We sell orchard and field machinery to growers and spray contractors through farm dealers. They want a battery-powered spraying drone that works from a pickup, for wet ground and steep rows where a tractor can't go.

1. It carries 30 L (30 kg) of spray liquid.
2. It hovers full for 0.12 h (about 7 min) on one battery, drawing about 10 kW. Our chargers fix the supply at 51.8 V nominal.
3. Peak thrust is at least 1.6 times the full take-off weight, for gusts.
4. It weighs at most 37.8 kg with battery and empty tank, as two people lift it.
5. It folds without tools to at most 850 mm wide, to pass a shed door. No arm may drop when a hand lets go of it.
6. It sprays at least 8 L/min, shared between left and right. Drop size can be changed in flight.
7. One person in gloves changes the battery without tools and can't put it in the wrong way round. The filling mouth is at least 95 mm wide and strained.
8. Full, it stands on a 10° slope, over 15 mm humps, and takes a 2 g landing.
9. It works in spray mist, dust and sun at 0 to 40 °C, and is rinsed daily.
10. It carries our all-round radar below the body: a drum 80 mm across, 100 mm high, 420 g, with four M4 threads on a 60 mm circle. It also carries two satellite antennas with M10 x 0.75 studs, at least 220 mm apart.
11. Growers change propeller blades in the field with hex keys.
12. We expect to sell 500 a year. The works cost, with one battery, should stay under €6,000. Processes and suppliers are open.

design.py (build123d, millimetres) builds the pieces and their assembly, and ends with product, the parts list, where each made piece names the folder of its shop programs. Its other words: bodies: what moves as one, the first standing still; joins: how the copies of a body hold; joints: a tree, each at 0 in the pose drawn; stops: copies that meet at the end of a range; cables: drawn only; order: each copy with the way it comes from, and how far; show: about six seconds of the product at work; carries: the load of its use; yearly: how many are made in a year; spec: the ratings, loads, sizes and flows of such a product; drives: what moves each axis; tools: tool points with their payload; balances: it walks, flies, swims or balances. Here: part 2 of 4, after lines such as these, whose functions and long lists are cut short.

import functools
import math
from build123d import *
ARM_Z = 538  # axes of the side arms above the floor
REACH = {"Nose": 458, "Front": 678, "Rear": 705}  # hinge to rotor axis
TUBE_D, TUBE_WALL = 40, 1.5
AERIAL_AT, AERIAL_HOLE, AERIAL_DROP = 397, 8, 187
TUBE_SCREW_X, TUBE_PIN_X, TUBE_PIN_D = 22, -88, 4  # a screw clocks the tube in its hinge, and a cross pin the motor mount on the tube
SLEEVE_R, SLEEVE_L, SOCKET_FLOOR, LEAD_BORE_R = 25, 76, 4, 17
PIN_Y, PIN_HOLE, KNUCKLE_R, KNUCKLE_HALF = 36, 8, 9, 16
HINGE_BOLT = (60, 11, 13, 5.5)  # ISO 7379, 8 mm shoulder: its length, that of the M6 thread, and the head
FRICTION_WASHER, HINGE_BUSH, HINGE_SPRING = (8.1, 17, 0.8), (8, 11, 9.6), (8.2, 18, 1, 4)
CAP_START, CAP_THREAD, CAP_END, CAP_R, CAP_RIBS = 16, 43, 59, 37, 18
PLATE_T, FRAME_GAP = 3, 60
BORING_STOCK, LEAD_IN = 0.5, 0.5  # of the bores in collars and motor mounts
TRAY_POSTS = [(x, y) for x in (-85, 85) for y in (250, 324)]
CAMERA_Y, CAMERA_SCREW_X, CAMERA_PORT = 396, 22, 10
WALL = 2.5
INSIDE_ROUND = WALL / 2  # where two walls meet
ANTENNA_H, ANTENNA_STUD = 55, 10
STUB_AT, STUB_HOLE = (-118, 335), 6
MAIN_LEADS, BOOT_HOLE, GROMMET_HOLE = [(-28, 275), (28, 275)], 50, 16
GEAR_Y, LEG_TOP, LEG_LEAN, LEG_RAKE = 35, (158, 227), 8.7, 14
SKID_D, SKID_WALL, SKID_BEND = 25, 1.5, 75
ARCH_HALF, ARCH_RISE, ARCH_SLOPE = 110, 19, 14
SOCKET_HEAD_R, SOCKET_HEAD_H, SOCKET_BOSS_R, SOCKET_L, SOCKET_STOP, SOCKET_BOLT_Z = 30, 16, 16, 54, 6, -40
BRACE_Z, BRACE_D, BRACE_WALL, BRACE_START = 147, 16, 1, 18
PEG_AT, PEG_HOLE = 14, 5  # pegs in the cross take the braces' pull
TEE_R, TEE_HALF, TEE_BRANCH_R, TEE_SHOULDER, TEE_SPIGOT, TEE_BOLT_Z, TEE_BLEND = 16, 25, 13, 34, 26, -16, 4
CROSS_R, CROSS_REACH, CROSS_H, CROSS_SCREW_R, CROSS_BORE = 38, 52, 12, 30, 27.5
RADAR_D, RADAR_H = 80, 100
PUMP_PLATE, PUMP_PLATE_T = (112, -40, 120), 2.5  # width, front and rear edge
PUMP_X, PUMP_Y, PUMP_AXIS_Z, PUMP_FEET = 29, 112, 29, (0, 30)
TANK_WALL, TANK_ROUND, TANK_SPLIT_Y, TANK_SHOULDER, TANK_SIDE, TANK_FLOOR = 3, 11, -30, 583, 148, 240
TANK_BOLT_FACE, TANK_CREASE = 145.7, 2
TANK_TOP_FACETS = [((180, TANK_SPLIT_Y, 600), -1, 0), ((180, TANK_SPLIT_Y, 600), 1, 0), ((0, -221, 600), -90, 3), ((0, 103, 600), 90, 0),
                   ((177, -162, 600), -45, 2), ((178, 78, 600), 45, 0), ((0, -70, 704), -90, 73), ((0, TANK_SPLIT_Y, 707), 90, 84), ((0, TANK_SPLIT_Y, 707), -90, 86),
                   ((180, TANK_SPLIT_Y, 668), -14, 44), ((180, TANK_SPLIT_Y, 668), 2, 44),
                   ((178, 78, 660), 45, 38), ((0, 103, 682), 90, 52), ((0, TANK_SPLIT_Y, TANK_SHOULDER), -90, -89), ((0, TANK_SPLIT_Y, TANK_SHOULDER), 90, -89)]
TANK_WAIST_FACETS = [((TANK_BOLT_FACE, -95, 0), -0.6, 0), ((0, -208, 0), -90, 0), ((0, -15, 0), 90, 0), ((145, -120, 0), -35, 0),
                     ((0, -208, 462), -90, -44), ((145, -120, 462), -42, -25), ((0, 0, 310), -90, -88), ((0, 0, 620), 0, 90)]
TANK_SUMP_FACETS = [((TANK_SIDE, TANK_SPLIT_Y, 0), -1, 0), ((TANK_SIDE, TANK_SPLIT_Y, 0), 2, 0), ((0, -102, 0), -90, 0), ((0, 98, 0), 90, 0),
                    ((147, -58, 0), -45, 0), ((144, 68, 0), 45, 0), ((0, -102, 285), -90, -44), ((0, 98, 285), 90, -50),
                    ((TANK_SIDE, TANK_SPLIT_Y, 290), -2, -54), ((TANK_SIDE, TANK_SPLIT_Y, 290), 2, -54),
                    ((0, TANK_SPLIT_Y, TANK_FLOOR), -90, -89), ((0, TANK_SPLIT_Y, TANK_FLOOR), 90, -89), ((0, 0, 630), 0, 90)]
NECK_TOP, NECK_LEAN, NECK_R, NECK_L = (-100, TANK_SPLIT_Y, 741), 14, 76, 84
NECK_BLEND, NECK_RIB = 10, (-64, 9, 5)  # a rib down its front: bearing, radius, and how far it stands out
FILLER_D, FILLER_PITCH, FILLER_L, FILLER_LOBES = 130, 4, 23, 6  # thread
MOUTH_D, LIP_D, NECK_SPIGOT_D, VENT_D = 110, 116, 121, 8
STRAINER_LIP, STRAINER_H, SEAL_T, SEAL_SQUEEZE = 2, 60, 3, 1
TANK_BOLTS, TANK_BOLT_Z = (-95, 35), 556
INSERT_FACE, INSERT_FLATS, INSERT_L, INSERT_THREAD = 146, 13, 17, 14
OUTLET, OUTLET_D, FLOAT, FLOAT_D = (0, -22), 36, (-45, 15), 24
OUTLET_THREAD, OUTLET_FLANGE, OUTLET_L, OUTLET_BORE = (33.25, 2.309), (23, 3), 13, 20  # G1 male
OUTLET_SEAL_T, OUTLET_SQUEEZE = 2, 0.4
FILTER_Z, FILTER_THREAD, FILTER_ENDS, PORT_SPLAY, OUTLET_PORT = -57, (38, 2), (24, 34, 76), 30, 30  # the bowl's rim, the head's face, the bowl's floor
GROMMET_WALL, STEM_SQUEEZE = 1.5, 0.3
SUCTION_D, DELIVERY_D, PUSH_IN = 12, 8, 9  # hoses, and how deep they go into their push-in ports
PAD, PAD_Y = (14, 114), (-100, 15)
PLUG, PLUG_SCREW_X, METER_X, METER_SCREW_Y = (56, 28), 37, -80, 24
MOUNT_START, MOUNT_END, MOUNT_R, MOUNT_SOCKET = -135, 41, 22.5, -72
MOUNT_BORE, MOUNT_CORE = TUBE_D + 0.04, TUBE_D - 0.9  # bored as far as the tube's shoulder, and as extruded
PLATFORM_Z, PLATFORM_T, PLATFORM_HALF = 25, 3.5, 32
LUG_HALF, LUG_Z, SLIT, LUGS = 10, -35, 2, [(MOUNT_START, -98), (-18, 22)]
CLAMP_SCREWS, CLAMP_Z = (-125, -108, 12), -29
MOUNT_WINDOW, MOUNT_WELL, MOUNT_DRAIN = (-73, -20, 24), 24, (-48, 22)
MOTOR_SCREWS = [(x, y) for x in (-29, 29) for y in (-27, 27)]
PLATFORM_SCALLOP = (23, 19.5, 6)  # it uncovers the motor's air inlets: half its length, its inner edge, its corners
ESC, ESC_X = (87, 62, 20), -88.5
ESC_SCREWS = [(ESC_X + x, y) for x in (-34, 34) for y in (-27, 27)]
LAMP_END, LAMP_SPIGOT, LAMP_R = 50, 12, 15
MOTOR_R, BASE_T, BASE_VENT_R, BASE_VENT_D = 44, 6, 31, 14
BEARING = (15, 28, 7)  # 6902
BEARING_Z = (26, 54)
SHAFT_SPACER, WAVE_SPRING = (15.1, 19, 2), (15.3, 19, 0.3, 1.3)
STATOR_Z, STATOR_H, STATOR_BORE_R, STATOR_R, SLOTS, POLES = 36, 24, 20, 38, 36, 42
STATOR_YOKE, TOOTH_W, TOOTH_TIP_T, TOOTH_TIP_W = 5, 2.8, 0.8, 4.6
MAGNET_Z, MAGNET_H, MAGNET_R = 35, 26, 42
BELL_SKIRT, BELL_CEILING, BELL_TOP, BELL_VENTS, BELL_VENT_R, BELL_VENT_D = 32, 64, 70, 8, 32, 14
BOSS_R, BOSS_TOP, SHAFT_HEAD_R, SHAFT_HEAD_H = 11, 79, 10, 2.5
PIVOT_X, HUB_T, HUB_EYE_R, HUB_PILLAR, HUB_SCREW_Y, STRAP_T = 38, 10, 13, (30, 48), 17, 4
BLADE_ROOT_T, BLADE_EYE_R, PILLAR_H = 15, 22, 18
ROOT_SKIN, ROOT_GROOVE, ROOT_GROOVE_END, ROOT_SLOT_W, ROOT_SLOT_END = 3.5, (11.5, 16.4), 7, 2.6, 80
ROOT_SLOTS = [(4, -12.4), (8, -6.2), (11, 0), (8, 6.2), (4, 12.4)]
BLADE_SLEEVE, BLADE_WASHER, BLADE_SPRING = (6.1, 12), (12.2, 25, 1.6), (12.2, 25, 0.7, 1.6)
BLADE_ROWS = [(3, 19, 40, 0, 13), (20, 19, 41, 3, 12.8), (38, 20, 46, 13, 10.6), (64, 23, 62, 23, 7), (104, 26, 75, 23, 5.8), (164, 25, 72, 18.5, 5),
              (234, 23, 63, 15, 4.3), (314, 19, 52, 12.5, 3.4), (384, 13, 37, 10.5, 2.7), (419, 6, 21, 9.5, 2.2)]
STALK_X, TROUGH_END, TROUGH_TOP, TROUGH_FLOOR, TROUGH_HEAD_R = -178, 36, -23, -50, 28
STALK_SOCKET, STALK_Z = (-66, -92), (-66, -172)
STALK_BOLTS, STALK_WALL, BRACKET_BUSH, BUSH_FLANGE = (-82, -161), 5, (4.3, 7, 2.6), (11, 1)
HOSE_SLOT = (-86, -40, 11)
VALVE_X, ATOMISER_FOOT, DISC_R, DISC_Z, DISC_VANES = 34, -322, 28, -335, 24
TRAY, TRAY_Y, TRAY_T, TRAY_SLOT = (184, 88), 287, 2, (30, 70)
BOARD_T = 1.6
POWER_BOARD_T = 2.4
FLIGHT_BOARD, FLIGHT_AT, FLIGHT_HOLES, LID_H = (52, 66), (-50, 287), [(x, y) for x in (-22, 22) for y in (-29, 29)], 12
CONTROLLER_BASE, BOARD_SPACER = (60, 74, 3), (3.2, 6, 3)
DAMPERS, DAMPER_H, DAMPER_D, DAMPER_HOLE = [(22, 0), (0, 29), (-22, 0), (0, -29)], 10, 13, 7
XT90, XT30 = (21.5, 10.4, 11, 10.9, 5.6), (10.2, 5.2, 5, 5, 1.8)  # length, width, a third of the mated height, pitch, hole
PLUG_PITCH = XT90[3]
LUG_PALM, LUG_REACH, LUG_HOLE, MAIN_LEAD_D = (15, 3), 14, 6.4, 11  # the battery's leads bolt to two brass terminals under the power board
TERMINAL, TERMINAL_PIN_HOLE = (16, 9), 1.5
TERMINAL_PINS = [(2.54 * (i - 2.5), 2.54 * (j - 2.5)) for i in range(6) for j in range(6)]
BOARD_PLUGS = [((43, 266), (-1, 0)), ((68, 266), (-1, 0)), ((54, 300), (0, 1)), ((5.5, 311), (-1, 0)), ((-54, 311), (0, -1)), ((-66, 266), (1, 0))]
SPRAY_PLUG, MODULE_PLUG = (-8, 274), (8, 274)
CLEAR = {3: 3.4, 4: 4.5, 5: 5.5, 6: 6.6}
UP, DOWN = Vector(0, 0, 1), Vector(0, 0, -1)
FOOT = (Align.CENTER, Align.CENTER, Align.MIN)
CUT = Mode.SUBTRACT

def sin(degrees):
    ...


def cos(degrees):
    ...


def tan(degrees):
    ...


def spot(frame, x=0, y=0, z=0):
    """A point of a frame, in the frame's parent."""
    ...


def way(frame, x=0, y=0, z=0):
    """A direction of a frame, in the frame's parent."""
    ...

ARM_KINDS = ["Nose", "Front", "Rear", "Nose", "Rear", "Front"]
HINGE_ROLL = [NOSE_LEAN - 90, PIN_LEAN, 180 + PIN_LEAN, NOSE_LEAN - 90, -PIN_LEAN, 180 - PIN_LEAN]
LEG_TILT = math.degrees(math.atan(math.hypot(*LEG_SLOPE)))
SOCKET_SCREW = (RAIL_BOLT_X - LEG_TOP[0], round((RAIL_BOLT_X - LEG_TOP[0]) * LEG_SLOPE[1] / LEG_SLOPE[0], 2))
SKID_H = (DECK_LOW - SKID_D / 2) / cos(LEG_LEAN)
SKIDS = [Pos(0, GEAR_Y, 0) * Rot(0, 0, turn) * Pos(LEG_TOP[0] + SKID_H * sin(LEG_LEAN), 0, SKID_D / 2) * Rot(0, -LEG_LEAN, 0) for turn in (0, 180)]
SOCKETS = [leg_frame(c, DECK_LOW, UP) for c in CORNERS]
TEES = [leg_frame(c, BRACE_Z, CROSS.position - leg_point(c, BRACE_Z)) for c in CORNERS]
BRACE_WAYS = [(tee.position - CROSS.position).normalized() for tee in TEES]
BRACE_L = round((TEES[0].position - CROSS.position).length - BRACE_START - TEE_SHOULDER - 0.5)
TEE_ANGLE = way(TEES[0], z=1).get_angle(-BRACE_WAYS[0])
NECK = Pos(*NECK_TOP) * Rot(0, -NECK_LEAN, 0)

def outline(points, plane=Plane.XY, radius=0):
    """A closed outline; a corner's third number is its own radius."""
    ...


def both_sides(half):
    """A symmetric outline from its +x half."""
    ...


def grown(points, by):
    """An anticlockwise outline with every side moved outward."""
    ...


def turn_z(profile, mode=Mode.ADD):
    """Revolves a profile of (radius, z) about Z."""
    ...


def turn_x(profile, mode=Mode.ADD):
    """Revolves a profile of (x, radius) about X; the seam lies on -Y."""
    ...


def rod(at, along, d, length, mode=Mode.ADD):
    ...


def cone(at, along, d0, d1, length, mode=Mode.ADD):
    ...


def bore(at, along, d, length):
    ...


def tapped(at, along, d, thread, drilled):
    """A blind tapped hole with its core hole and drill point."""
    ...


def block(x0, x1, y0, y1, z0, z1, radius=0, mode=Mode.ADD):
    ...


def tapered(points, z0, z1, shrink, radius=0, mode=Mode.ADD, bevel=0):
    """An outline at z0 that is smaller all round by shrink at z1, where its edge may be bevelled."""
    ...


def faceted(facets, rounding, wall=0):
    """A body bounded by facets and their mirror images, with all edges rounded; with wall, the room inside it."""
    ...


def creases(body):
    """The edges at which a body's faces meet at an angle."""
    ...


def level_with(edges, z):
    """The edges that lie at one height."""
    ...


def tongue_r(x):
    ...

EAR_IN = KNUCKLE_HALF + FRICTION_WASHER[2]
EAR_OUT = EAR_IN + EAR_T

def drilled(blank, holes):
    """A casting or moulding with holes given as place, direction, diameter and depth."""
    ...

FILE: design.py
def lock_cap(bore_r, draft=0):
    skirt = tongue_r(CAP_START) + 4
    with BuildPart() as cap:
        with Locations(*[Rot(k * 360 / CAP_RIBS, 0, 0) for k in range(CAP_RIBS)]):
            add(loft([outline([(skirt - 2.5, -w), (r, -w), (r, w), (skirt - 2.5, w)], Plane.YZ.offset(x)) for x, r, w in ((CAP_START, CAP_R, 2), (CAP_THREAD - 3, CAP_R - 1, 1.6))], mode=Mode.PRIVATE))
        turn_x([(CAP_START, tongue_r(CAP_START) + 0.6), (CAP_START, skirt), (CAP_THREAD - 1.5, skirt - 1.7), (CAP_THREAD + 1.5, SLEEVE_R + 3.7), (CAP_END, SLEEVE_R + 3.4, 1.5), (CAP_END, bore_r - draft),
                (CAP_THREAD + SLEEVE_R - bore_r, bore_r), *[(CAP_THREAD, SLEEVE_R)] * (bore_r < SLEEVE_R), (CAP_THREAD - 2, tongue_r(CAP_THREAD - 2)), (CAP_START + 1, tongue_r(CAP_START + 1))])
    return cap.part


def make_lock_cap():
    """Its thread runs on the sleeve, and its cone draws the tongue tight."""
    return lock_cap(SLEEVE_R)


def tube_length(kind):
    return REACH[kind] + MOUNT_SOCKET - SOCKET_FLOOR


def tube_holes(kind):
    """For the mount's cross pin, the aerial, and the hinge's screw on either side of the aircraft."""
    screws = [Vector(0, cos(roll), sin(roll)) for roll in sorted({roll for roll, arm in zip(HINGE_ROLL, ARM_KINDS) if arm == kind})]
    return [((REACH[kind] + TUBE_PIN_X, -TUBE_D / 2, 0), (0, 1, 0), TUBE_PIN_D, TUBE_D), *[((AERIAL_AT, 0, -TUBE_D / 2), UP, AERIAL_HOLE, 6)] * (kind == "Front"),
            *((out * (TUBE_D / 2) + (TUBE_SCREW_X, 0, 0), -out, 5.1, 4) for out in screws)]


def make_arm_tube(kind):
    with BuildPart() as tube:
        with BuildSketch(Plane.YZ.offset(SOCKET_FLOOR)):
            Circle(TUBE_D / 2)
            Circle(TUBE_D / 2 - TUBE_WALL, mode=CUT)
        extrude(amount=tube_length(kind))
        for hole in tube_holes(kind):
            bore(*hole)
    return tube.part


def make_nose_tube():
    return make_arm_tube("Nose")


def make_front_tube():
    return make_arm_tube("Front")


def make_rear_tube():
    return make_arm_tube("Rear")


# ---------------------------------------------------------------- power units

def mount_section():
    """The extruded section of the motor mount: a ring with a keel, under a platform."""
    with BuildSketch(Plane.YZ.offset(MOUNT_START)) as section:
        Circle(MOUNT_R)
        under = PLATFORM_Z - PLATFORM_T
        add(outline(both_sides([(16, 12), (16, under, 2), (PLATFORM_HALF, under, 0.5), (PLATFORM_HALF, PLATFORM_Z, 0.5)])))
        add(outline(both_sides([(LUG_HALF, LUG_Z, 2), (LUG_HALF, 0)])))
        Circle(MOUNT_CORE / 2, mode=CUT)
    return section.sketch


LUG_GAPS = [(LUGS[0][1], LUGS[1][0]), (LUGS[1][1], MOUNT_END)]
LUG_ROOT = -MOUNT_R - 0.5
PLATFORM_NOSE = [(35, PLATFORM_HALF), (MOUNT_END, 26)]
MOUNT_PIN_HOLE = ((TUBE_PIN_X, -MOUNT_R, 0), (0, 1, 0), TUBE_PIN_D, 2 * MOUNT_R)


def make_motor_mount():
    with BuildPart() as mount:
        extrude(mount_section(), MOUNT_END - MOUNT_START)
        turn_x([(MOUNT_START, 0), (MOUNT_START, MOUNT_BORE / 2 + LEAD_IN), (MOUNT_START + LEAD_IN, MOUNT_BORE / 2), (MOUNT_SOCKET, MOUNT_BORE / 2), (MOUNT_SOCKET, 0)], CUT)
        bore(*MOUNT_PIN_HOLE)
        block(MOUNT_START, MOUNT_END, -SLIT / 2, SLIT / 2, LUG_Z, 0, mode=CUT)
        for x0, x1 in LUG_GAPS:
            block(x0, x1, -LUG_HALF - 1, LUG_HALF + 1, LUG_Z, LUG_ROOT, mode=CUT)
        half, edge, corner = PLATFORM_SCALLOP
        for s in (-1, 1):
            block(-half, half, *sorted((s * edge, s * 2 * PLATFORM_HALF)), PLATFORM_Z - PLATFORM_T - 1, PLATFORM_Z, corner, CUT)
            extrude(outline([(x, s * y) for x, y in (*PLATFORM_NOSE, (MOUNT_END, PLATFORM_HALF))], Plane.XY.offset(PLATFORM_Z)), PLATFORM_T + 1, dir=DOWN, mode=CUT)
        x0, x1, width = MOUNT_WINDOW
        block(x0, x1, -width / 2, width / 2, 12, PLATFORM_Z, 6, CUT)
        bore((0, 0, PLATFORM_Z), DOWN, MOUNT_WELL, 13)  # room for the screw and washer on the shaft's end
        bore((MOUNT_DRAIN[0], 0, LUG_ROOT), UP, MOUNT_DRAIN[1], 10)
        for places, d in ((MOTOR_SCREWS, 4), (ESC_SCREWS, 3)):
            for x, y in places:
                bore((x, y, PLATFORM_Z), DOWN, CLEAR[d], PLATFORM_T)
        for x in CLAMP_SCREWS:
            bore((x, -LUG_HALF, CLAMP_Z), (0, 1, 0), CLEAR[4], LUG_HALF)
            bore((x, 0, CLAMP_Z), (0, 1, 0), 4, LUG_HALF)
    return mount.part


BASE_TOP = BEARING_Z[1] + BEARING[2]
BEARING_R, BEARING_LAND_R = BEARING[1] / 2 - 0.01, 12.5  # the seats are N7
BASE_VENTS = [(BASE_VENT_R * cos(a), BASE_VENT_R * sin(a)) for a in (60, 90, 120, 180, 240, 270, 300)]  # the middle one takes the phase leads
BASE_OUTSIDE = [(MOTOR_R - 0.5, PLATFORM_Z), (MOTOR_R, PLATFORM_Z + 0.5), (MOTOR_R, PLATFORM_Z + BASE_T - 0.5), (MOTOR_R - 0.5, PLATFORM_Z + BASE_T), (STATOR_BORE_R + 2, PLATFORM_Z + BASE_T),
                (STATOR_BORE_R + 2, STATOR_Z), (STATOR_BORE_R - 0.02, STATOR_Z), (STATOR_BORE_R - 0.02, BASE_TOP - 0.5), (STATOR_BORE_R - 0.52, BASE_TOP)]
BASE_INSIDE = [(BEARING_R + 0.4, BASE_TOP), (BEARING_R, BASE_TOP - 0.4), (BEARING_R, BEARING_Z[1]), (BEARING_LAND_R, BEARING_Z[1]), (BEARING_LAND_R, BEARING_Z[0] + BEARING[2]),
               (BEARING_R, BEARING_Z[0] + BEARING[2]), (BEARING_R, PLATFORM_Z + 0.4), (BEARING_R + 0.4, PLATFORM_Z)]


def make_motor_base():
    """Carries the stator outside and two 6902 bearings inside."""
    with BuildPart() as base:
        turn_z(BASE_OUTSIDE + BASE_INSIDE)
        for places, d in ((MOTOR_SCREWS, 4), (BASE_VENTS, BASE_VENT_D)):
            for x, y in places:
                bore((x, y, PLATFORM_Z), UP, d, BASE_T)
    return base.part


SHAFT_R = BEARING[0] / 2
BELL_OUTSIDE = [(MOTOR_R - 0.3, BELL_SKIRT), (MOTOR_R, BELL_SKIRT + 0.3), (MOTOR_R, BELL_TOP - 3), (MOTOR_R - 3, BELL_TOP),
                (BOSS_R - 0.03, BELL_TOP), (BOSS_R - 0.03, BOSS_TOP - 0.5), (BOSS_R - 0.53, BOSS_TOP)]
BELL_INSIDE = [(SHAFT_R + 0.4, BOSS_TOP), (SHAFT_R, BOSS_TOP - 0.4), (SHAFT_R, BELL_CEILING), (MAGNET_R - 1.5, BELL_CEILING), (MAGNET_R - 1.5, MAGNET_Z + MAGNET_H),
               (MAGNET_R + 0.03, MAGNET_Z + MAGNET_H), (MAGNET_R + 0.03, BELL_SKIRT + 0.5), (MAGNET_R + 0.53, BELL_SKIRT)]
BELL_VENT_PLACES = [(BELL_VENT_R * cos(a), BELL_VENT_R * sin(a)) for a in ((k + 0.5) * 360 / BELL_VENTS for k in range(BELL_VENTS))]
HUB_SCREWS = [(0, -HUB_SCREW_Y), (0, HUB_SCREW_Y)]


def make_motor_bell():
    """Its boss grips the shaft and centres the propeller hub."""
    with BuildPart() as bell:
        turn_z(BELL_OUTSIDE + BELL_INSIDE)
        for places, d in ((HUB_SCREWS, 5), (BELL_VENT_PLACES, BELL_VENT_D)):
            for x, y in places:
                bore((x, y, BELL_TOP), DOWN, d, BELL_TOP - BELL_CEILING)
    return bell.part


SHAFT_PRESS = 0.02  # on the radius, in the bell
SHAFT_FOOT = BEARING_Z[0]  # the washer seats on the shaft's end and takes the lift into the lower bearing; the upper one floats under a wave spring
SHAFT_THREAD, SHAFT_DRILLED = 13, 17


def make_motor_shaft():
    top = BOSS_TOP + SHAFT_HEAD_H
    with BuildPart() as shaft:
        turn_z([(0, SHAFT_FOOT), (SHAFT_R - 0.5, SHAFT_FOOT), (SHAFT_R, SHAFT_FOOT + 0.5), (SHAFT_R, BELL_CEILING), (SHAFT_R + SHAFT_PRESS, BELL_CEILING),
                (SHAFT_R + SHAFT_PRESS, BOSS_TOP), (SHAFT_HEAD_R, BOSS_TOP), (SHAFT_HEAD_R, top - 0.5), (SHAFT_HEAD_R - 0.5, top), (0, top)])
        tapped((0, 0, SHAFT_FOOT), UP, 5, SHAFT_THREAD, SHAFT_DRILLED)
    return shaft.part


def hub_outline():
    with BuildSketch() as sketch:
        half = [(HUB_PILLAR[0] / 2, -HUB_PILLAR[1] / 2, 5), (HUB_PILLAR[0] / 2, -HUB_EYE_R, 5.5), (PIVOT_X + HUB_EYE_R, -HUB_EYE_R, HUB_EYE_R - 0.5)]
        add(outline(both_sides(half + [(x, -y, r) for x, y, r in reversed(half)])))
    return sketch.sketch


def make_propeller_hub():
    with BuildPart() as hub:
        extrude(hub_outline(), HUB_T)
        block(-HUB_PILLAR[0] / 2, HUB_PILLAR[0] / 2, -HUB_PILLAR[1] / 2, HUB_PILLAR[1] / 2, HUB_T, HUB_T + PILLAR_H, 5)
        bore((0, 0, 0), UP, 2 * BOSS_R, HUB_T + PILLAR_H)
        for s in (-1, 1):
            bore((0, s * HUB_SCREW_Y, 0), UP, CLEAR[5], HUB_T + PILLAR_H)
            bore((s * PIVOT_X, 0, 0), UP, 6, HUB_T)
    return hub.part


def make_hub_strap():
    with BuildPart() as strap:
        extrude(hub_outline(), STRAP_T)
        for s in (-1, 1):
            bore((0, s * HUB_SCREW_Y, 0), UP, CLEAR[5], STRAP_T)
            bore((s * PIVOT_X, 0, 0), UP, 6.2, STRAP_T)
    return strap.part


def blade_point(row, along, side, spin):
    """A point of a blade's section, a fraction of the chord behind the leading edge, on its upper (1) or lower (-1) face or its mean line (0)."""
    x, lead, chord, pitch, thick = row
    half = max(thick * 1.3 * math.sqrt(along) * (1 - along) + 0.45 * along, 0)
    back, rise = along * chord - lead, 0.14 * chord * along * (1 - along) * min(pitch / 6, 1) + side * half
    return Vector(x, spin * (-back * cos(pitch) - rise * sin(pitch)), rise * cos(pitch) - back * sin(pitch))


def aerofoil(spin):
    stations = [1, 0.8, 0.55, 0.3, 0.12, 0.03]
    sections = []
    for row in BLADE_ROWS:
        points = [*(blade_point(row, s, 1, spin) for s in stations), blade_point(row, 0, 0, spin), *(blade_point(row, s, -1, spin) for s in reversed(stations))]
        sections.append(Face(Wire([Edge.make_spline(points, parameters=list(range(len(points)))), Edge.make_line(points[-1], points[0])])))
    with BuildPart() as body:
        loft(sections)
    return body.part


def root_cores(spin):
    """The groove and slots under a blade's root; they leave an even skin on top."""
    with BuildPart() as cores:
        with Locations((0, 0, -ROOT_SKIN)):
            add(aerofoil(spin))
            Cylinder(ROOT_GROOVE[1] + 0.5, BLADE_ROOT_T)
            rod((0, 0, 0), DOWN, 2 * BLADE_EYE_R + 2, BLADE_ROOT_T)
        with BuildSketch(Plane.XY.offset(-BLADE_ROOT_T / 2 - 1)):
            Circle(ROOT_GROOVE[1])
            Circle(ROOT_GROOVE[0], mode=CUT)
            split(bisect_by=Plane.YZ.offset(ROOT_GROOVE_END), keep=Keep.BOTTOM)
            for x, y in ROOT_SLOTS:
                with Locations(((x + ROOT_SLOT_END) / 2, y)):
                    SlotCenterToCenter(ROOT_SLOT_END - x, ROOT_SLOT_W)
        extrude(amount=BLADE_ROOT_T, taper=0.6, mode=Mode.INTERSECT)
    return cores.part


def make_blade(spin):
    with BuildPart() as blade:
        add(aerofoil(spin))
        turn_z([(0, -BLADE_ROOT_T / 2), (BLADE_EYE_R - 0.15, -BLADE_ROOT_T / 2), (BLADE_EYE_R, 0), (BLADE_EYE_R - 0.15, BLADE_ROOT_T / 2), (0, BLADE_ROOT_T / 2)])
        block(-BLADE_EYE_R - 1, 0.3 - BLADE_EYE_R, -5, 5, -BLADE_ROOT_T, BLADE_ROOT_T, mode=CUT)  # flat for the gate
        add(root_cores(spin), mode=CUT)
        bore((0, 0, BLADE_ROOT_T / 2), DOWN, BLADE_SLEEVE[1] + 0.25, BLADE_ROOT_T)
    return blade.part


def make_anticlockwise_blade():
    return make_blade(1)


def make_clockwise_blade():
    return make_blade(-1)


# ---------------------------------------------------------------- landing gear

def skid_corners():
    """The skid's centre line in its own plane, as (y, z) corners from the rear leg's top to the front one's."""
    foot = LEG_TOP[1] + SKID_H * tan(LEG_RAKE)
    top = (LEG_TOP[1] + SOCKET_STOP * sin(LEG_RAKE), SKID_H - SOCKET_STOP * cos(LEG_RAKE))
    return both_sides([top, (foot, 0), (ARCH_HALF + ARCH_RISE / tan(ARCH_SLOPE), 0), (ARCH_HALF, ARCH_RISE)])


def skid_holes():
    """Entry and direction of the cross holes for the sockets and tees."""
    frames = [SKIDS[0].inverse() * frame * Pos(0, 0, z) for frames, z in ((SOCKETS, SOCKET_BOLT_Z), (TEES, TEE_BOLT_Z)) for frame in frames[:2]]
    return [(spot(f, y=-SKID_D / 2), way(f, y=1)) for f in frames]


def make_skid():
    with BuildPart() as skid:
        with BuildLine(Plane.YZ) as line:
            FilletPolyline(*skid_corners(), radius=SKID_BEND)
        path = line.wires()[0]
        with BuildSketch(Plane(origin=path @ 0, x_dir=(1, 0, 0), z_dir=path % 0)):
            Circle(SKID_D / 2)
            Circle(SKID_D / 2 - SKID_WALL, mode=CUT)
        sweep(path=path)
        for at, along in skid_holes():
            bore(at - along, along, CLEAR[4], SKID_D + 2)
    return skid.part


SOCKET_FACE = Rot(0, LEG_TILT, 0)
SOCKET_SPREAD = 2 * math.degrees(math.atan2(SOCKET_SCREW[1], SOCKET_SCREW[0]))
SOCKET_HOLES = [spot(SOCKET_FACE * Rot(0, 0, a), math.hypot(*SOCKET_SCREW)) for a in (0, SOCKET_SPREAD, -SOCKET_SPREAD)]
SOCKET_STOCK_TOP = 9
SOCKET_OUTSIDE = [(SOCKET_BOSS_R - 1, -SOCKET_L), (SOCKET_BOSS_R, 1 - SOCKET_L), (SOCKET_BOSS_R, -SOCKET_HEAD_H), (SOCKET_HEAD_R - 1, -SOCKET_HEAD_H), (SOCKET_HEAD_R, 1 - SOCKET_HEAD_H), (SOCKET_HEAD_R, SOCKET_STOCK_TOP)]
SOCKET_INSIDE = [(11, SOCKET_STOCK_TOP), (11, -SOCKET_STOP), (SKID_D / 2 + 0.1, -SOCKET_STOP), (SKID_D / 2 + 0.1, 0.6 - SOCKET_L), (SKID_D / 2 + 0.7, -SOCKET_L)]


def make_leg_socket():
    """Three tapped holes, so that one piece serves all four corners."""
    with BuildPart() as socket:
        turn_z(SOCKET_OUTSIDE + SOCKET_INSIDE)
        split(bisect_by=Plane(SOCKET_FACE), keep=Keep.BOTTOM)
        for at in SOCKET_HOLES:
            bore(at, way(SOCKET_FACE, z=-1), 5, (at.Z + SOCKET_HEAD_H) / cos(LEG_TILT) + 1)
        bore((0, -SOCKET_BOSS_R, SOCKET_BOLT_Z), (0, 1, 0), CLEAR[4], 2 * SOCKET_BOSS_R)
    return socket.part


TEE_HOLES = [((0, -TEE_R, TEE_BOLT_Z), (0, 1, 0), CLEAR[4], 2 * TEE_R)]


def tee_moulding():
    """A sleeve for the leg with a cored spigot that the brace is glued onto."""
    r, end, branch = BRACE_D / 2 - BRACE_WALL - 0.05, TEE_SHOULDER + TEE_SPIGOT, Rot(0, TEE_ANGLE - 90, 0)
    root = [((TEE_R + 0.3 + w * cos(TEE_ANGLE)) / sin(TEE_ANGLE), w) for w in (7, -7)]
    pockets = [[*root, (TEE_SHOULDER - 3, -5), (TEE_SHOULDER - 3, 5)], *([(x, 4), (x, -4), (x + 9, -4), (x + 9, 4)] for x in (TEE_SHOULDER + 2, TEE_SHOULDER + 13.5))]
    with BuildPart() as tee:
        rod((0, 0, -TEE_HALF), UP, 2 * TEE_R, 2 * TEE_HALF)
        with Locations(branch):
            add(turn_x([(0, 0), (0, TEE_BRANCH_R), (TEE_SHOULDER - 0.1, BRACE_D / 2 + 0.5), (TEE_SHOULDER, r), (end - 1.2, r), (end - 0.2, r - 1), (end, 0)], Mode.PRIVATE))
        fillet(tee.edges().filter_by(GeomType.BSPLINE), TEE_BLEND)
        for s in (-1, 1):
            cone((0, 0, 0), (0, 0, s), SKID_D + 0.1, SKID_D + 0.6, TEE_HALF, CUT)
            for pocket in pockets:
                loft([outline(grown(pocket, by), Plane(branch * Rot(90, 0, 0)).offset(s * y), 1) for y, by in ((1.5, 0), (TEE_BRANCH_R, 0.25))], mode=CUT)
    return tee.part


def make_tee():
    return drilled(tee_moulding(), TEE_HOLES)


def make_tube(d, wall, length):
    with BuildPart() as tube:
        rod((0, 0, 0), UP, d, length)
        bore((0, 0, 0), UP, d - 2 * wall, length)
    return tube.part


BRACE_HOLE = ((-BRACE_D / 2, 0, PEG_AT), (1, 0, 0), PEG_HOLE, BRACE_D)


def make_brace():
    return drilled(make_tube(BRACE_D, BRACE_WALL, BRACE_L), [BRACE_HOLE])


CROSS_SCREWS = [(CROSS_SCREW_R * cos(a), CROSS_SCREW_R * sin(a)) for a in range(0, 360, 90)]
CROSS_GAP = 0.2
CROSS_GATE_X = CROSS_R + 0.5  # a flat on the rim takes the gate, off the face where the halves meet


def cross_body():
    with BuildPart() as body:
        cone((0, 0, 0), UP, 2 * CROSS_R, 2 * CROSS_R - 0.4, 3)
        tapered([(CROSS_R - 2, -3), (CROSS_GATE_X, -3), (CROSS_GATE_X, 3), (CROSS_R - 2, 3)], 0, 3, 0.05)
        for along in BRACE_WAYS:
            rod(along * (CROSS_BORE / 2), along, BRACE_D + 6, CROSS_REACH - CROSS_BORE / 2)
        for x, y in CROSS_SCREWS:
            cone((x, y, 0), UP, 11, 10.4, CROSS_H)
        cone((0, 0, 0), UP, 2 * BRACE_START - 1.6, 2 * BRACE_START - 2.2, CROSS_H)
        split(bisect_by=Plane.XY.offset(CROSS_GAP))
    return body.part


def make_cross_half():
    """Two of these clamp the four braces; the radar hangs under them."""
    with BuildPart() as half:
        add(cross_body())
        for along in BRACE_WAYS:
            cone(along * (BRACE_START - 0.2), -along, BRACE_D, BRACE_D - 8, 0.3, CUT)
            bore(along * (BRACE_START - 0.2), along, BRACE_D, CROSS_REACH)
            cone(along * (BRACE_START + PEG_AT) + UP * (BRACE_D / 2 + 1.5), DOWN, PEG_HOLE - 0.3, PEG_HOLE - 0.6, 5)
        for x, y in CROSS_SCREWS:
            cone((x, y, 0), UP, CLEAR[4] + 0.3, CLEAR[4], CROSS_H, CUT)
        cone((0, 0, 0), UP, CROSS_BORE + 0.5, CROSS_BORE, CROSS_H, CUT)
    return half.part


def make_pump_plate():
    width, front, rear = PUMP_PLATE
    with BuildPart() as plate:
        extrude(outline(both_sides([(16, front), (40, -12), (width / 2, 50), (width / 2, rear)]), radius=8), PUMP_PLATE_T)
        for x, y in CROSS_SCREWS + [(s * PUMP_X, PUMP_Y - GEAR_Y + y) for s in (-1, 1) for y in PUMP_FEET]:
            bore((x, y, 0), UP, CLEAR[4], PUMP_PLATE_T)
        bore((0, 0, 0), UP, GROMMET_HOLE, PUMP_PLATE_T)
    return plate.part


# ---------------------------------------------------------------- tank and nozzles

@functools.cache
def tank_body(wall=0):
    """The tank as it leaves the mould, or with wall the room inside it."""
    neck = outline([(0, -NECK_L), (NECK_R - wall, -NECK_L), (NECK_R - wall - 1, -FILLER_L - wall, 7 - wall), (0, -FILLER_L - wall)], Plane.XZ)
    bearing, rib_r, proud = NECK_RIB
    with BuildPart() as body:
        rib = turn_z([(0, 0), (rib_r - wall, 0, rib_r - wall - 1), (rib_r - wall, FILLER_L - NECK_L), (0, FILLER_L - NECK_L)], Mode.PRIVATE)
        for facets in (TANK_TOP_FACETS, TANK_WAIST_FACETS, TANK_SUMP_FACETS):
            add(faceted(facets, TANK_ROUND, wall))
        fillet(creases(body.part), TANK_CREASE + wall)
        with Locations(NECK):
            add(revolve(neck, Axis.Z, mode=Mode.PRIVATE))
        fillet(creases(body.part), NECK_BLEND + wall)
        with Locations(NECK * Rot(0, 0, bearing) * Pos(NECK_R + proud - rib_r, 0, -FILLER_L - wall - 1)):
            add(rib)
    return body.part


INSERTS = [Plane((s * INSERT_FACE, y, TANK_BOLT_Z), (0, 0, 1), (s, 0, 0)).location for s in (1, -1) for y in TANK_BOLTS]


def insert_body():
    """A hexagon, a groove that the plastic keys into, and a round, closed tail."""
    r = INSERT_FLATS / 2
    with BuildPart() as body:
        with BuildSketch():
            RegularPolygon(r, 6, major_radius=False)
        extrude(amount=-7)
        turn_z([(0, -7), (r - 1, -7), (r - 1, -10), (r, -10), (r, -INSERT_L, 3), (0, -INSERT_L)])
    return body.part


def tank_holes():
    """Place, direction, diameter and depth of the openings that are cut in the floor after moulding."""
    return [((*at, TANK_FLOOR - 1), (0, 0, 1), d, 8) for at, d in ((OUTLET, OUTLET_D), (FLOAT, FLOAT_D))]


TANK_MOUTH = (spot(NECK, z=1 - FILLER_L), way(NECK, z=-1), NECK_SPIGOT_D, TANK_WALL + 2)


def make_tank():
    """The wall closes over four blind inserts in the mould, so that no fixing pierces it."""
    r, end = INSERT_FLATS / 2 + TANK_WALL, -INSERT_L - TANK_WALL
    with BuildPart() as tank:
        add(tank_body())
        add(tank_body(TANK_WALL), mode=CUT)
        boss = turn_z([(0, -TANK_WALL / 2), (r + 4, -TANK_WALL / 2), (r + 0.5, -TANK_WALL - 1, 1.5), (r - 0.5, end, 6), (0, end)], Mode.PRIVATE)
        with Locations(*INSERTS):
            add(boss)
            add(insert_body(), mode=CUT)
        for hole in [TANK_MOUTH, *tank_holes()]:
            bore(*hole)
    return tank.part


NECK_OUTSIDE = [(NECK_SPIGOT_D / 2 - 0.6, -FILLER_L - TANK_WALL), (NECK_SPIGOT_D / 2 - 0.1, 0.5 - FILLER_L - TANK_WALL), (NECK_SPIGOT_D / 2 - 0.1, -FILLER_L), (FILLER_D / 2, -FILLER_L), (FILLER_D / 2, STRAINER_LIP)]
NECK_INSIDE = [(LIP_D / 2, STRAINER_LIP), (LIP_D / 2, 0), (MOUTH_D / 2, 0), (MOUTH_D / 2, -FILLER_L - TANK_WALL)]


def make_filler_neck():
    """A threaded ring that is spin-welded into the tank. The strainer's lip lies in its recess, so that the seal bears on the ring itself"""
    with BuildPart() as neck:
        turn_z(NECK_OUTSIDE + NECK_INSIDE)
    return neck.part


def make_tank_pad():
    """Rubber strip between rail and shoulder."""
    with BuildPart() as pad:
        block(-PAD[0] / 2, PAD[0] / 2, -PAD[1] / 2, PAD[1] / 2, 0, TANK_SHOULDER + 2 - ARM_Z - FRAME_GAP / 2)
    return pad.part


FILLER_CEILING = STRAINER_LIP + SEAL_T - SEAL_SQUEEZE
FILLER_FOOT, FILLER_TOP = 2 - FILLER_L, FILLER_CEILING + 3

def filler_lobes(inner, outer, half, top):
    """The cap's grips, or the pockets that core them from below; inner and outer count from the thread."""
    r = FILLER_D / 2
    lobe = tapered([(r + inner, -half), (r + outer, 2 - half), (r + outer, half - 2), (r + inner, half)], FILLER_FOOT, top, 0.5, 1.2, Mode.PRIVATE)
    return [Rot(0, 0, (k + 0.5) * 360 / FILLER_LOBES) * lobe for k in range(FILLER_LOBES)]


FILLER_LOBE, FILLER_POCKET = (1, 9, 13, FILLER_TOP - 2), (2, 7.2, 11.2, FILLER_TOP - 3.8)


def filler_cap(bore_r, draft=0):
    r, top, foot = FILLER_D / 2, FILLER_TOP, FILLER_FOOT
    with BuildPart() as cap:
        add(filler_lobes(*FILLER_LOBE))
        turn_z([(0, FILLER_CEILING), (bore_r - draft, FILLER_CEILING), (bore_r, foot + 0.8 + r - bore_r), (r + 0.8, foot), (r + 3, foot), (r + 2.6, top, 2), (0, top)])
        add(filler_lobes(*FILLER_POCKET), mode=CUT)
        cone((0, 0, top), DOWN, VENT_D, VENT_D - 0.2, 3, CUT)
    return cap.part


def make_filler_cap():
    return filler_cap(FILLER_D / 2)


def make_filler_seal():
    """Closed-cell foam, soft enough for a hand to squeeze; it is pushed into the cap behind the thread"""
    return make_ring(MOUTH_D, FILLER_D + 1, SEAL_T)


STRAINER_R, GRIP_R, GRIP_TOP = (MOUTH_D / 2 - 0.5, MOUTH_D / 2 - 8), (12, 10), -6


def strainer_body():
    top, foot = STRAINER_R
    with BuildPart() as body:
        turn_z([(0, GRIP_TOP - 2), (GRIP_R[1] - 1.8, GRIP_TOP - 2, 2), (GRIP_R[0] - 1.8, -STRAINER_H, 2), (foot, -STRAINER_H, 4),
                (top, 0), (LIP_D / 2 - 0.6, 0), (LIP_D / 2 - 0.6, STRAINER_LIP), (0, STRAINER_LIP)])
    return body.part


def make_strainer():
    """A basket that hangs in the filler neck, with a hollow post to lift it by"""
    top, foot = STRAINER_R
    with BuildPart() as strainer:
        add(strainer_body())
        turn_z([(0, STRAINER_LIP), (top - 1.8, STRAINER_LIP), (foot - 1.8, 2 - STRAINER_H, 2), (GRIP_R[0], 2 - STRAINER_H, 1), (GRIP_R[1], GRIP_TOP, 4), (0, GRIP_TOP)], CUT)
        with BuildSketch(Plane.XY.offset(-STRAINER_H)):
            with PolarLocations(28, 24):
                Rectangle(22, 1.5)
        extrude(amount=2, mode=CUT)
    return strainer.part


def trough_body(wall=0):
    """The nozzle bracket's outer body, or with wall the room inside it."""
    half, head, floor = LUG_HALF + (TROUGH_TOP - LUG_Z) * tan(0.6) + WALL - wall, TROUGH_HEAD_R - wall, TROUGH_FLOOR + wall
    lean = (TROUGH_TOP - floor) * tan(0.6)
    socket_r = SKID_D / 2 + 0.1
    with BuildPart() as body:
        tapered([(STALK_X, -half), (TROUGH_END - wall, -half), (TROUGH_END - wall, half), (STALK_X, half)], TROUGH_TOP, floor, lean, 4 - wall)
        cone((STALK_X, 0, TROUGH_TOP), DOWN, 2 * head, 2 * (head - (TROUGH_TOP - floor) * tan(2.3)), TROUGH_TOP - floor)
        fillet([edge for edge in creases(body.part) if abs((edge % 0.5).Z) > 0.5], INSIDE_ROUND + wall)
        fillet(level_with(body.edges(), floor), INSIDE_ROUND if wall else WALL)
        if wall:
            cone((STALK_X, 0, floor), DOWN, 41, 2 * socket_r - 4, floor - STALK_SOCKET[0] - WALL)
        else:
            cone((STALK_X, 0, floor), DOWN, 45, 2 * socket_r + 6.6, floor - STALK_SOCKET[0] - 5)
            fillet(level_with(creases(body.part), floor), INSIDE_ROUND)
            cone((STALK_X, 0, STALK_SOCKET[0] + 5), DOWN, 2 * socket_r + 6.6, 2 * socket_r + 5.6, STALK_SOCKET[0] + 5 - STALK_SOCKET[1])
            cone((STALK_X, 0, STALK_SOCKET[0]), DOWN, 2 * socket_r, 2 * socket_r + 0.5, STALK_SOCKET[0] - STALK_SOCKET[1], CUT)
    return body.part


def bracket_moulding():
    """A trough under the motor mount that carries the stalk and hides its lead."""
    with BuildPart() as bracket:
        add(trough_body())
        add(trough_body(WALL), mode=CUT)
        bore((STALK_X, 0, STALK_SOCKET[0]), UP, SKID_D - 3.8, WALL)
        x0, x1, width = HOSE_SLOT
        block(x0, x1, -width / 2, width / 2, TROUGH_FLOOR, TROUGH_FLOOR + WALL, 5, CUT)
    return bracket.part


BRACKET_HOLES = [*(((x, s * 15, CLAMP_Z), (0, -s, 0), d, 8) for s, d in ((-1, BRACKET_BUSH[1] + 0.2), (1, CLEAR[4])) for x in CLAMP_SCREWS),
                 ((STALK_X, -18, STALK_BOLTS[0]), (0, 1, 0), CLEAR[4], 36)]


def make_nozzle_bracket():
    return drilled(bracket_moulding(), BRACKET_HOLES)


def make_nozzle_stalk():
    """Thick rubber tube: it bends when the nozzle is struck."""
    with BuildPart() as stalk:
        add(make_tube(SKID_D, STALK_WALL, STALK_Z[0] - STALK_Z[1]))
        for z in STALK_BOLTS:
            bore((0, -SKID_D / 2, z - STALK_Z[1]), (0, 1, 0), CLEAR[4], SKID_D)
    return stalk.part


DISC_HUB_H, DISC_SHAFT_D, DISC_FLAT = 10, 6, 2.4


def make_spray_disc():
    """A level disc whose vanes fling the liquid off as drops; it sits on a 6 mm shaft with a flat."""
    with BuildPart() as disc:
        with PolarLocations(0, DISC_VANES):
            add(loft([outline([(14, -w), (DISC_R - 1, -w), (DISC_R - 1, w), (14, w)], Plane.XY.offset(z)) for z, w in ((1, 0.6), (4.5, 0.5))], mode=Mode.PRIVATE))
        turn_z([(CLEAR[3] / 2, 0), (DISC_R, 0), (DISC_R - 0.3, 2), (5.6, 2), (5.2, DISC_HUB_H), (CLEAR[3] / 2, DISC_HUB_H)])
        with BuildSketch(Plane.XY.offset(2)):
            Circle(DISC_SHAFT_D / 2 + 0.03)
            with Locations((DISC_FLAT + 0.03, 0)):
                Rectangle(2, DISC_SHAFT_D, align=(Align.MIN, Align.CENTER), mode=CUT)
        extrude(amount=DISC_HUB_H, taper=-0.6, mode=CUT)
    return disc.part


# ---------------------------------------------------------------- boards

def make_board(size, thickness, *holes):
    """holes: places and their diameter."""
    with BuildPart() as board:
        with BuildSketch():
            RectangleRounded(*size, 3)
            for places, d in holes:
                with Locations(*places):
                    Circle(d / 2, mode=CUT)
        extrude(amount=thickness)
    return board.part


POWER_BOARD_HOLES = [(x, y - TRAY_Y) for x, y in TRAY_POSTS]
XT90_PLACES = [Pos(x + dx * PLUG_PITCH / 2, y + dy * PLUG_PITCH / 2 - TRAY_Y) * Rot(0, 0, math.degrees(math.atan2(dy, dx))) for (x, y), (dx, dy) in BOARD_PLUGS]
LUG_PLACES = [(x, y + LUG_REACH - TRAY_Y) for x, y in MAIN_LEADS]
XT30_PLACES = [Pos(x, y - TRAY_Y) * Rot(0, 0, 180) for x, y in (SPRAY_PLUG, MODULE_PLUG)]


def make_power_board():
    """Shares the battery out to six speed controllers, the spray controller and the power module"""
    pins = [([spot(place, s * pitch / 2) for place in places for s in (-1, 1)], hole) for places, (*_, pitch, hole) in ((XT90_PLACES, XT90), (XT30_PLACES, XT30))]
    return make_board(TRAY, POWER_BOARD_T, (POWER_BOARD_HOLES, 3.2), ([(x + u, y + v) for x, y in LUG_PLACES for u, v in TERMINAL_PINS], TERMINAL_PIN_HOLE), *pins)


def make_flight_board():
    """Processor, inertial sensors, barometer and CAN port; varnished, with barometer and plugs masked"""
    return make_board(FLIGHT_BOARD, BOARD_T, (FLIGHT_HOLES, 3.2))


def make_controller_base():
    """Carries the flight board on four soft dampers: 140 g on 2 N/mm ring at 19 Hz, under the rotors' 28 to 53 Hz"""
    return make_board(CONTROLLER_BASE[:2], CONTROLLER_BASE[2], (FLIGHT_HOLES, 3), (DAMPERS, DAMPER_HOLE))


LID_WALL = 1.8


def lid_body(wall=0):
    x, y = (size / 2 + 0.6 + LID_WALL - wall for size in FLIGHT_BOARD)
    with BuildPart() as body:
        tapered([(-x, -y), (x, -y), (x, y), (-x, y)], -BOARD_T, LID_H - wall, 0.3, 5 - wall)
        fillet(body.edges().group_by(Axis.Z)[-1], 1.5 * LID_WALL - wall)
    return body.part


def lid_window():
    """The room for the flight board's plugs and their leads."""
    with BuildPart() as window:
        extrude(outline(both_sides([(23.5, -BOARD_T), (23, 6)]), Plane.YZ.offset(FLIGHT_BOARD[0] / 2 - 1)), 30, dir=(1, 0, 0))
    return window.part


def make_controller_lid():
    """Covers the flight board, with a window for its plugs"""
    with BuildPart() as lid:
        add(lid_body())
        add(lid_body(LID_WALL), mode=CUT)
        for x, y in FLIGHT_HOLES:
            cone((x, y, 0), UP, 6, 6.3, LID_H - LID_WALL)
            cone((x, y, 0), UP, CLEAR[3] + 0.25, CLEAR[3], LID_H, CUT)
        add(lid_window(), mode=CUT)
    return lid.part


# ---------------------------------------------------------------- bought units

def make_stator():
    """76 x 24 stack with 36 teeth"""
    with BuildPart() as stator:
        with BuildSketch(Plane.XY.offset(STATOR_Z)):
            Circle(STATOR_BORE_R + STATOR_YOKE)
            with PolarLocations((STATOR_BORE_R + STATOR_R) / 2, SLOTS):
                Rectangle(STATOR_R - STATOR_BORE_R, TOOTH_W)
            with PolarLocations(STATOR_R, SLOTS):
                Rectangle(2 * TOOTH_TIP_T, TOOTH_TIP_W)
            Circle(STATOR_R, mode=Mode.INTERSECT)
            Circle(STATOR_BORE_R, mode=CUT)
        extrude(amount=STATOR_H)
    return stator.part


def make_winding():
    """The end turns of the 36 coils and the wire between the teeth"""
    inner, outer = STATOR_BORE_R + STATOR_YOKE + 0.2, STATOR_R - TOOTH_TIP_T - 0.3
    with BuildPart() as winding:
        turn_z([(inner, STATOR_Z - 2.5), (outer, STATOR_Z - 2.5), (outer, STATOR_Z + STATOR_H + 2.5), (inner, STATOR_Z + STATOR_H + 2.5)])
        with BuildSketch(Plane.XY.offset(STATOR_Z)):
            with PolarLocations((STATOR_BORE_R + STATOR_R) / 2, SLOTS):
                Rectangle(STATOR_R - STATOR_BORE_R, TOOTH_W)
        extrude(amount=STATOR_H, mode=CUT)
    return winding.part


def make_magnet_ring():
    """42 magnets in a steel ring"""
    with BuildPart() as ring:
        with BuildSketch(Plane.XY.offset(MAGNET_Z)):
            Circle(MAGNET_R)
            Circle(MAGNET_R - 1.5, mode=CUT)
            with PolarLocations(STATOR_R + 1.7, POLES):
                Rectangle(2.4, 4.4)
        extrude(amount=MAGNET_H)
    return ring.part


def make_ring(bore_d, outside, height):
    return make_tube(outside, (outside - bore_d) / 2, height)


def make_bearing_ring(outer):
    """The balls are drawn as a ridge of the outer ring that runs in the inner ring's track"""
    bore_d, outside, width = BEARING
    seat, land, half = (outside / 2, 9.85, 0.7) if outer else (bore_d / 2, 9.6, 0.5)
    with BuildPart() as ring:
        turn_z([(seat, 0), (seat, width), (land, width), (land, width / 2 + half), (land - half, width / 2), (land, width / 2 - half), (land, 0)])
    return ring.part


def make_blade_spring():
    """DIN 2093 C25 at its free height; the strap presses it to 1.4, where it gives 300 N"""
    bore_d, outside, thick, free = BLADE_SPRING
    with BuildPart() as spring:
        turn_z([(bore_d / 2, free - thick), (outside / 2, 0), (outside / 2, thick), (bore_d / 2, free)])
    return spring.part


def make_wave_spring():
    """Three waves, 1.5 high when free and 1 as fitted, where they give 40 N"""
    bore_d, outside, thick, height = WAVE_SPRING
    with BuildPart() as spring:
        for crest in range(0, 360, 60):
            lifts = [(a, (height - thick) * (1 - cos(3 * a)) / 2) for a in range(crest, crest + 61, 20)]
            loft([outline([(bore_d / 2, z), (outside / 2, z), (outside / 2, z + thick), (bore_d / 2, z + thick)], Plane.XZ.rotated((0, 0, a))) for a, z in lifts])
    return spring.part


SPRING_SEAT, SHOULDER_END = EAR_IN + HINGE_BUSH[2], HINGE_BOLT[0] - EAR_OUT


def make_hinge_spring():
    """Two nests of four disc springs, rim to rim, 9 high when free. The bolt's shoulder sets them to 8.3: 5.2 kN."""
    bore_d, outside, thick, nested = HINGE_SPRING
    height = SHOULDER_END - SPRING_SEAT
    dish = height / 2 - nested * thick
    with BuildPart() as spring:
        turn_z([(bore_d / 2, 0), (outside / 2, dish), (outside / 2, height - dish), (bore_d / 2, height),
                (bore_d / 2, height - nested * thick), (outside / 2 - 0.5, height / 2), (bore_d / 2, nested * thick)])
    return spring.part


def make_hinge_bolt():
    """ISO 7379; the shoulder is ground to f9."""
    shoulder, threaded, across, high = HINGE_BOLT
    r = PIN_HOLE / 2 - 0.02
    with BuildPart() as bolt:
        turn_z([(0, -shoulder - threaded), (2.4, -shoulder - threaded), (3, 0.6 - shoulder - threaded), (3, -shoulder), (r - 0.3, -shoulder), (r, 0.3 - shoulder), (r, 0),
                (across / 2, 0), (across / 2, high - 0.5), (across / 2 - 0.5, high), (0, high)])
        with BuildSketch(Plane.XY.offset(high)):
            RegularPolygon(2, 6, major_radius=False)
        extrude(amount=-3.3, mode=CUT)
    return bolt.part


def make_bracket_bush():
    (bore_d, outside, length), (flange_d, flange_t) = BRACKET_BUSH, BUSH_FLANGE
    with BuildPart() as bush:
        turn_z([(bore_d / 2, 0), (outside / 2, 0), (outside / 2, length), (flange_d / 2, length), (flange_d / 2, length + flange_t), (bore_d / 2, length + flange_t)])
    return bush.part


def make_speed_controller():
    """Potted, in a finned case with a round status lamp at its inner end."""
    length, width, height = ESC
    with BuildPart() as case:
        extrude(outline([(-length / 2, 0), (length / 2, 0), (length / 2, height, 3), (-length / 2 + 14, height, 6), (-length / 2, height - 8, 3)], Plane.XZ), width / 2, both=True)
        with Locations((0, 0, height - 3)), GridLocations(0, 6, 1, 9):
            Box(length, 3, 3, align=FOOT, mode=CUT)
        cone((7 - length / 2, 0, height - 7), (-sin(30), 0, cos(30)), 14, 11, 5)
        for x, y in ESC_SCREWS:
            bore((x - ESC_X, y, 0), UP, 3, 9)
    return case.part


def make_position_lamp():
    r = MOUNT_CORE / 2 - 0.03
    with BuildPart() as lamp:
        turn_x([(LAMP_SPIGOT, 0), (LAMP_SPIGOT, r - 1), (LAMP_SPIGOT + 1, r), (MOUNT_END, r), (MOUNT_END, r + 1), (MOUNT_END + 1.5, r + 1), (MOUNT_END + 1.5, LAMP_R), (LAMP_END, LAMP_R - 2, 5), (LAMP_END, 0)])
    return lamp.part


def make_aerial():
    """A whip on a barbed rubber foot that plugs into the tube."""
    r, stem = TUBE_D / 2, AERIAL_HOLE / 2 + 0.2
    with BuildPart() as aerial:
        turn_z([(0, -AERIAL_DROP), (3.5, -AERIAL_DROP, 2), (5.5, -r - 20), (7, -r - 16), (7, -r), (stem, -r), (stem, 2.2 - r), (stem + 0.6, 2.2 - r), (stem - 1, 5 - r), (0, 5 - r)])
    return aerial.part


def make_stub_aerial():
    stem = STUB_HOLE / 2 + 0.2
    with BuildPart() as aerial:
        turn_z([(0, -26), (2.5, -26, 1.5), (5, 0), (stem, 0), (stem, WALL), (stem + 0.6, WALL), (stem - 1, 6), (0, 6)])
    return aerial.part


def make_rtk_antenna():
    with BuildPart() as antenna:
        turn_z([(0, -10), (ANTENNA_STUD / 2, -10), (ANTENNA_STUD / 2, 0), (16.5, 0), (16.5, 6), (15.5, 7), (13.5, ANTENNA_H, 5), (0, ANTENNA_H)])
    return antenna.part


def make_thin_nut():
    with BuildPart() as nut:
        with BuildSketch():
            RegularPolygon(16 / 2, 6, major_radius=False)
            Circle(ANTENNA_STUD / 2, mode=CUT)
        extrude(amount=5)
    return nut.part


def make_camera():
    """Camera between two lamps; it hangs from the lower plate and looks along +y."""
    with BuildPart() as camera:
        extrude(outline(both_sides([(52, -50, 5), (64, -38, 5), (64, -16, 5), (56, -6, 5)]), Plane.XZ.offset(15)), 34, dir=(0, 1, 0))
        block(-30, 30, -9, 9, -6, 0, 4)
        rod((0, 19, -28), (0, 1, 0), 30, 8)
        cone((0, 27, -28), (0, -1, 0), 24, 14, 4, CUT)
        for s in (-1, 1):
            rod((s * 42, 19, -28), (0, 1, 0), 26, 4)
            cone((s * 42, 23, -28), (0, -1, 0), 22, 10, 5, CUT)
            bore((s * CAMERA_SCREW_X, 0, 0), DOWN, 4, 10)
    return camera.part


def make_radar():
    r = RADAR_D / 2
    with BuildPart() as radar:
        turn_z([(0, -RADAR_H), (r - 1.5, -RADAR_H, 16), (r - 1.5, -22), (r, -21), (r, 0, 2), (0, 0)])
        for x, y in CROSS_SCREWS:
            bore((x, y, 0), DOWN, 4, 12)
    return radar.part


PUMP_INLET_Y, PUMP_OUTLET, PUMP_END = -67, (-24, 63), 40


def make_pump():
    """Head toward -y, motor and controller behind it."""
    z = PUMP_AXIS_Z
    with BuildPart() as pump:
        extrude(outline(both_sides([(26, 4), (26, 55)]), Plane.XZ.offset(55), 9), 36, dir=(0, 1, 0))
        rod((0, -19, z), (0, 1, 0), 46, PUMP_END + 19)
        for y in range(-12, PUMP_END - 3, 8):
            rod((0, y, z), (0, 1, 0), 51, 3)
        block(-12, 12, -8, PUMP_END - 2, 0, 10, 3)
        push_in((0, PUMP_INLET_Y, z), (0, 1, 0), SUCTION_D)
        rod((0, -42, 50), UP, 11, PUMP_OUTLET[1] - 44)
        rod((0, -42, PUMP_OUTLET[1]), (0, 1, 0), 9, PUMP_OUTLET[0] + 42 - PUSH_IN)
        push_in((0, *PUMP_OUTLET), (0, -1, 0), DELIVERY_D)
        bore((0, PUMP_INLET_Y, z), (0, 1, 0), 8, 20)
        bore((0, -48, z), (0, 1, 0), 41, 12)
        bore((0, -36, z), (0, 1, 0), 6.05, 72)
        bore((0, -8, z), (0, 1, 0), 25, 36)
        bore((0, -42, z), UP, 6, PUMP_OUTLET[1] - z + 3)
        bore((0, -42, PUMP_OUTLET[1]), (0, 1, 0), 5.5, PUMP_OUTLET[0] + 42)
        for y in PUMP_FEET:
            bore((0, y, 0), UP, 4, 9)
    return pump.part


def make_pump_rotor():
    """Impeller, shaft and magnet rotor"""
    with BuildPart() as rotor:
        with BuildSketch(Plane.XZ.offset(39)):
            with PolarLocations(11, 6):
                Rectangle(17, 1.5)
        extrude(amount=7)
        rod((0, -39, 0), (0, 1, 0), 39, 2.9)
        rod((0, -46, 0), (0, 1, 0), 6, 81.9)
        rod((0, -7.9, 0), (0, 1, 0), 24, 35.8)
    return rotor.part


METER_PORTS, METER_INLET, METER_OUTLET = (-11, 11), (-26, -42), (48, -18)


def make_flow_meter():
    """Two channels, in at the bottom and out at the back"""
    with BuildPart() as meter:
        block(-22, 22, -36, 36, -30, 0, 5)
        for x in METER_PORTS:
            push_in((x, *METER_INLET), UP, DELIVERY_D)
            push_in((x, *METER_OUTLET), (0, -1, 0), DELIVERY_D)
            bore((x, *METER_INLET), UP, 5.5, METER_OUTLET[1] - METER_INLET[1] + 3)
            bore((x, *METER_OUTLET), (0, -1, 0), 5.4, METER_OUTLET[0] - METER_INLET[0])
        for s in (-1, 1):
            bore((0, s * METER_SCREW_Y, 0), DOWN, 4, 10)
    return meter.part


OUTLET_Z = BRACE_Z + CROSS_H + PUMP_PLATE_T + PUMP_AXIS_Z
OUTLET_SEAT = Pos(*OUTLET, TANK_FLOOR)
FLOAT_SEAT = Pos(*FLOAT, TANK_FLOOR + abs(FLOAT[1] - TANK_SPLIT_Y) * tan(1))
# The suction hoses leave the filter splayed, and turn to the pumps at a knee that gives as the tank and the gear move
FILTER_MIDDLE = Vector(0, 0, FILTER_Z)
HOSE_KNEES = [Vector(s * PUMP_X, PUMP_X / tan(PORT_SPLAY), OUTLET_Z - TANK_FLOOR) for s in (1, -1)]
PORT_WAYS = [(knee - FILTER_MIDDLE).normalized() for knee in HOSE_KNEES]
UNION_FACE = OUTLET_SQUEEZE - OUTLET_L - OUTLET_SEAL_T


def barbed_stem(hole):
    """The flange, stem and barb of a fitting that is pushed into a rubber bush in the tank's floor."""
    r, top = hole / 2 - GROMMET_WALL + STEM_SQUEEZE, TANK_WALL + GROMMET_WALL
    return [(r + 5, -8), (r + 5, -GROMMET_WALL), (r, -GROMMET_WALL), (r, top), (r + 0.7, top), (r - 1.8, top + 3)]


def push_in(at, along, d):
    """A hose's port, entered along a direction."""
    rod(at, along, d + 6, PUSH_IN + 3)
    bore(at, along, d, PUSH_IN)


def make_outlet_boss():
    """Spin-welded into the tank's floor"""
    (flange_r, flange_t), r, spigot = OUTLET_FLANGE, OUTLET_THREAD[0] / 2, OUTLET_D / 2 - 0.03
    with BuildPart() as boss:
        turn_z([(OUTLET_BORE / 2, -OUTLET_L), (r - 0.8, -OUTLET_L), (r, 0.8 - OUTLET_L), (r, -flange_t), (flange_r, -flange_t), (flange_r, 0), (spigot, 0), (spigot, TANK_WALL - 0.5),
                (spigot - 0.5, TANK_WALL), (OUTLET_BORE / 2, TANK_WALL)])
    return boss.part
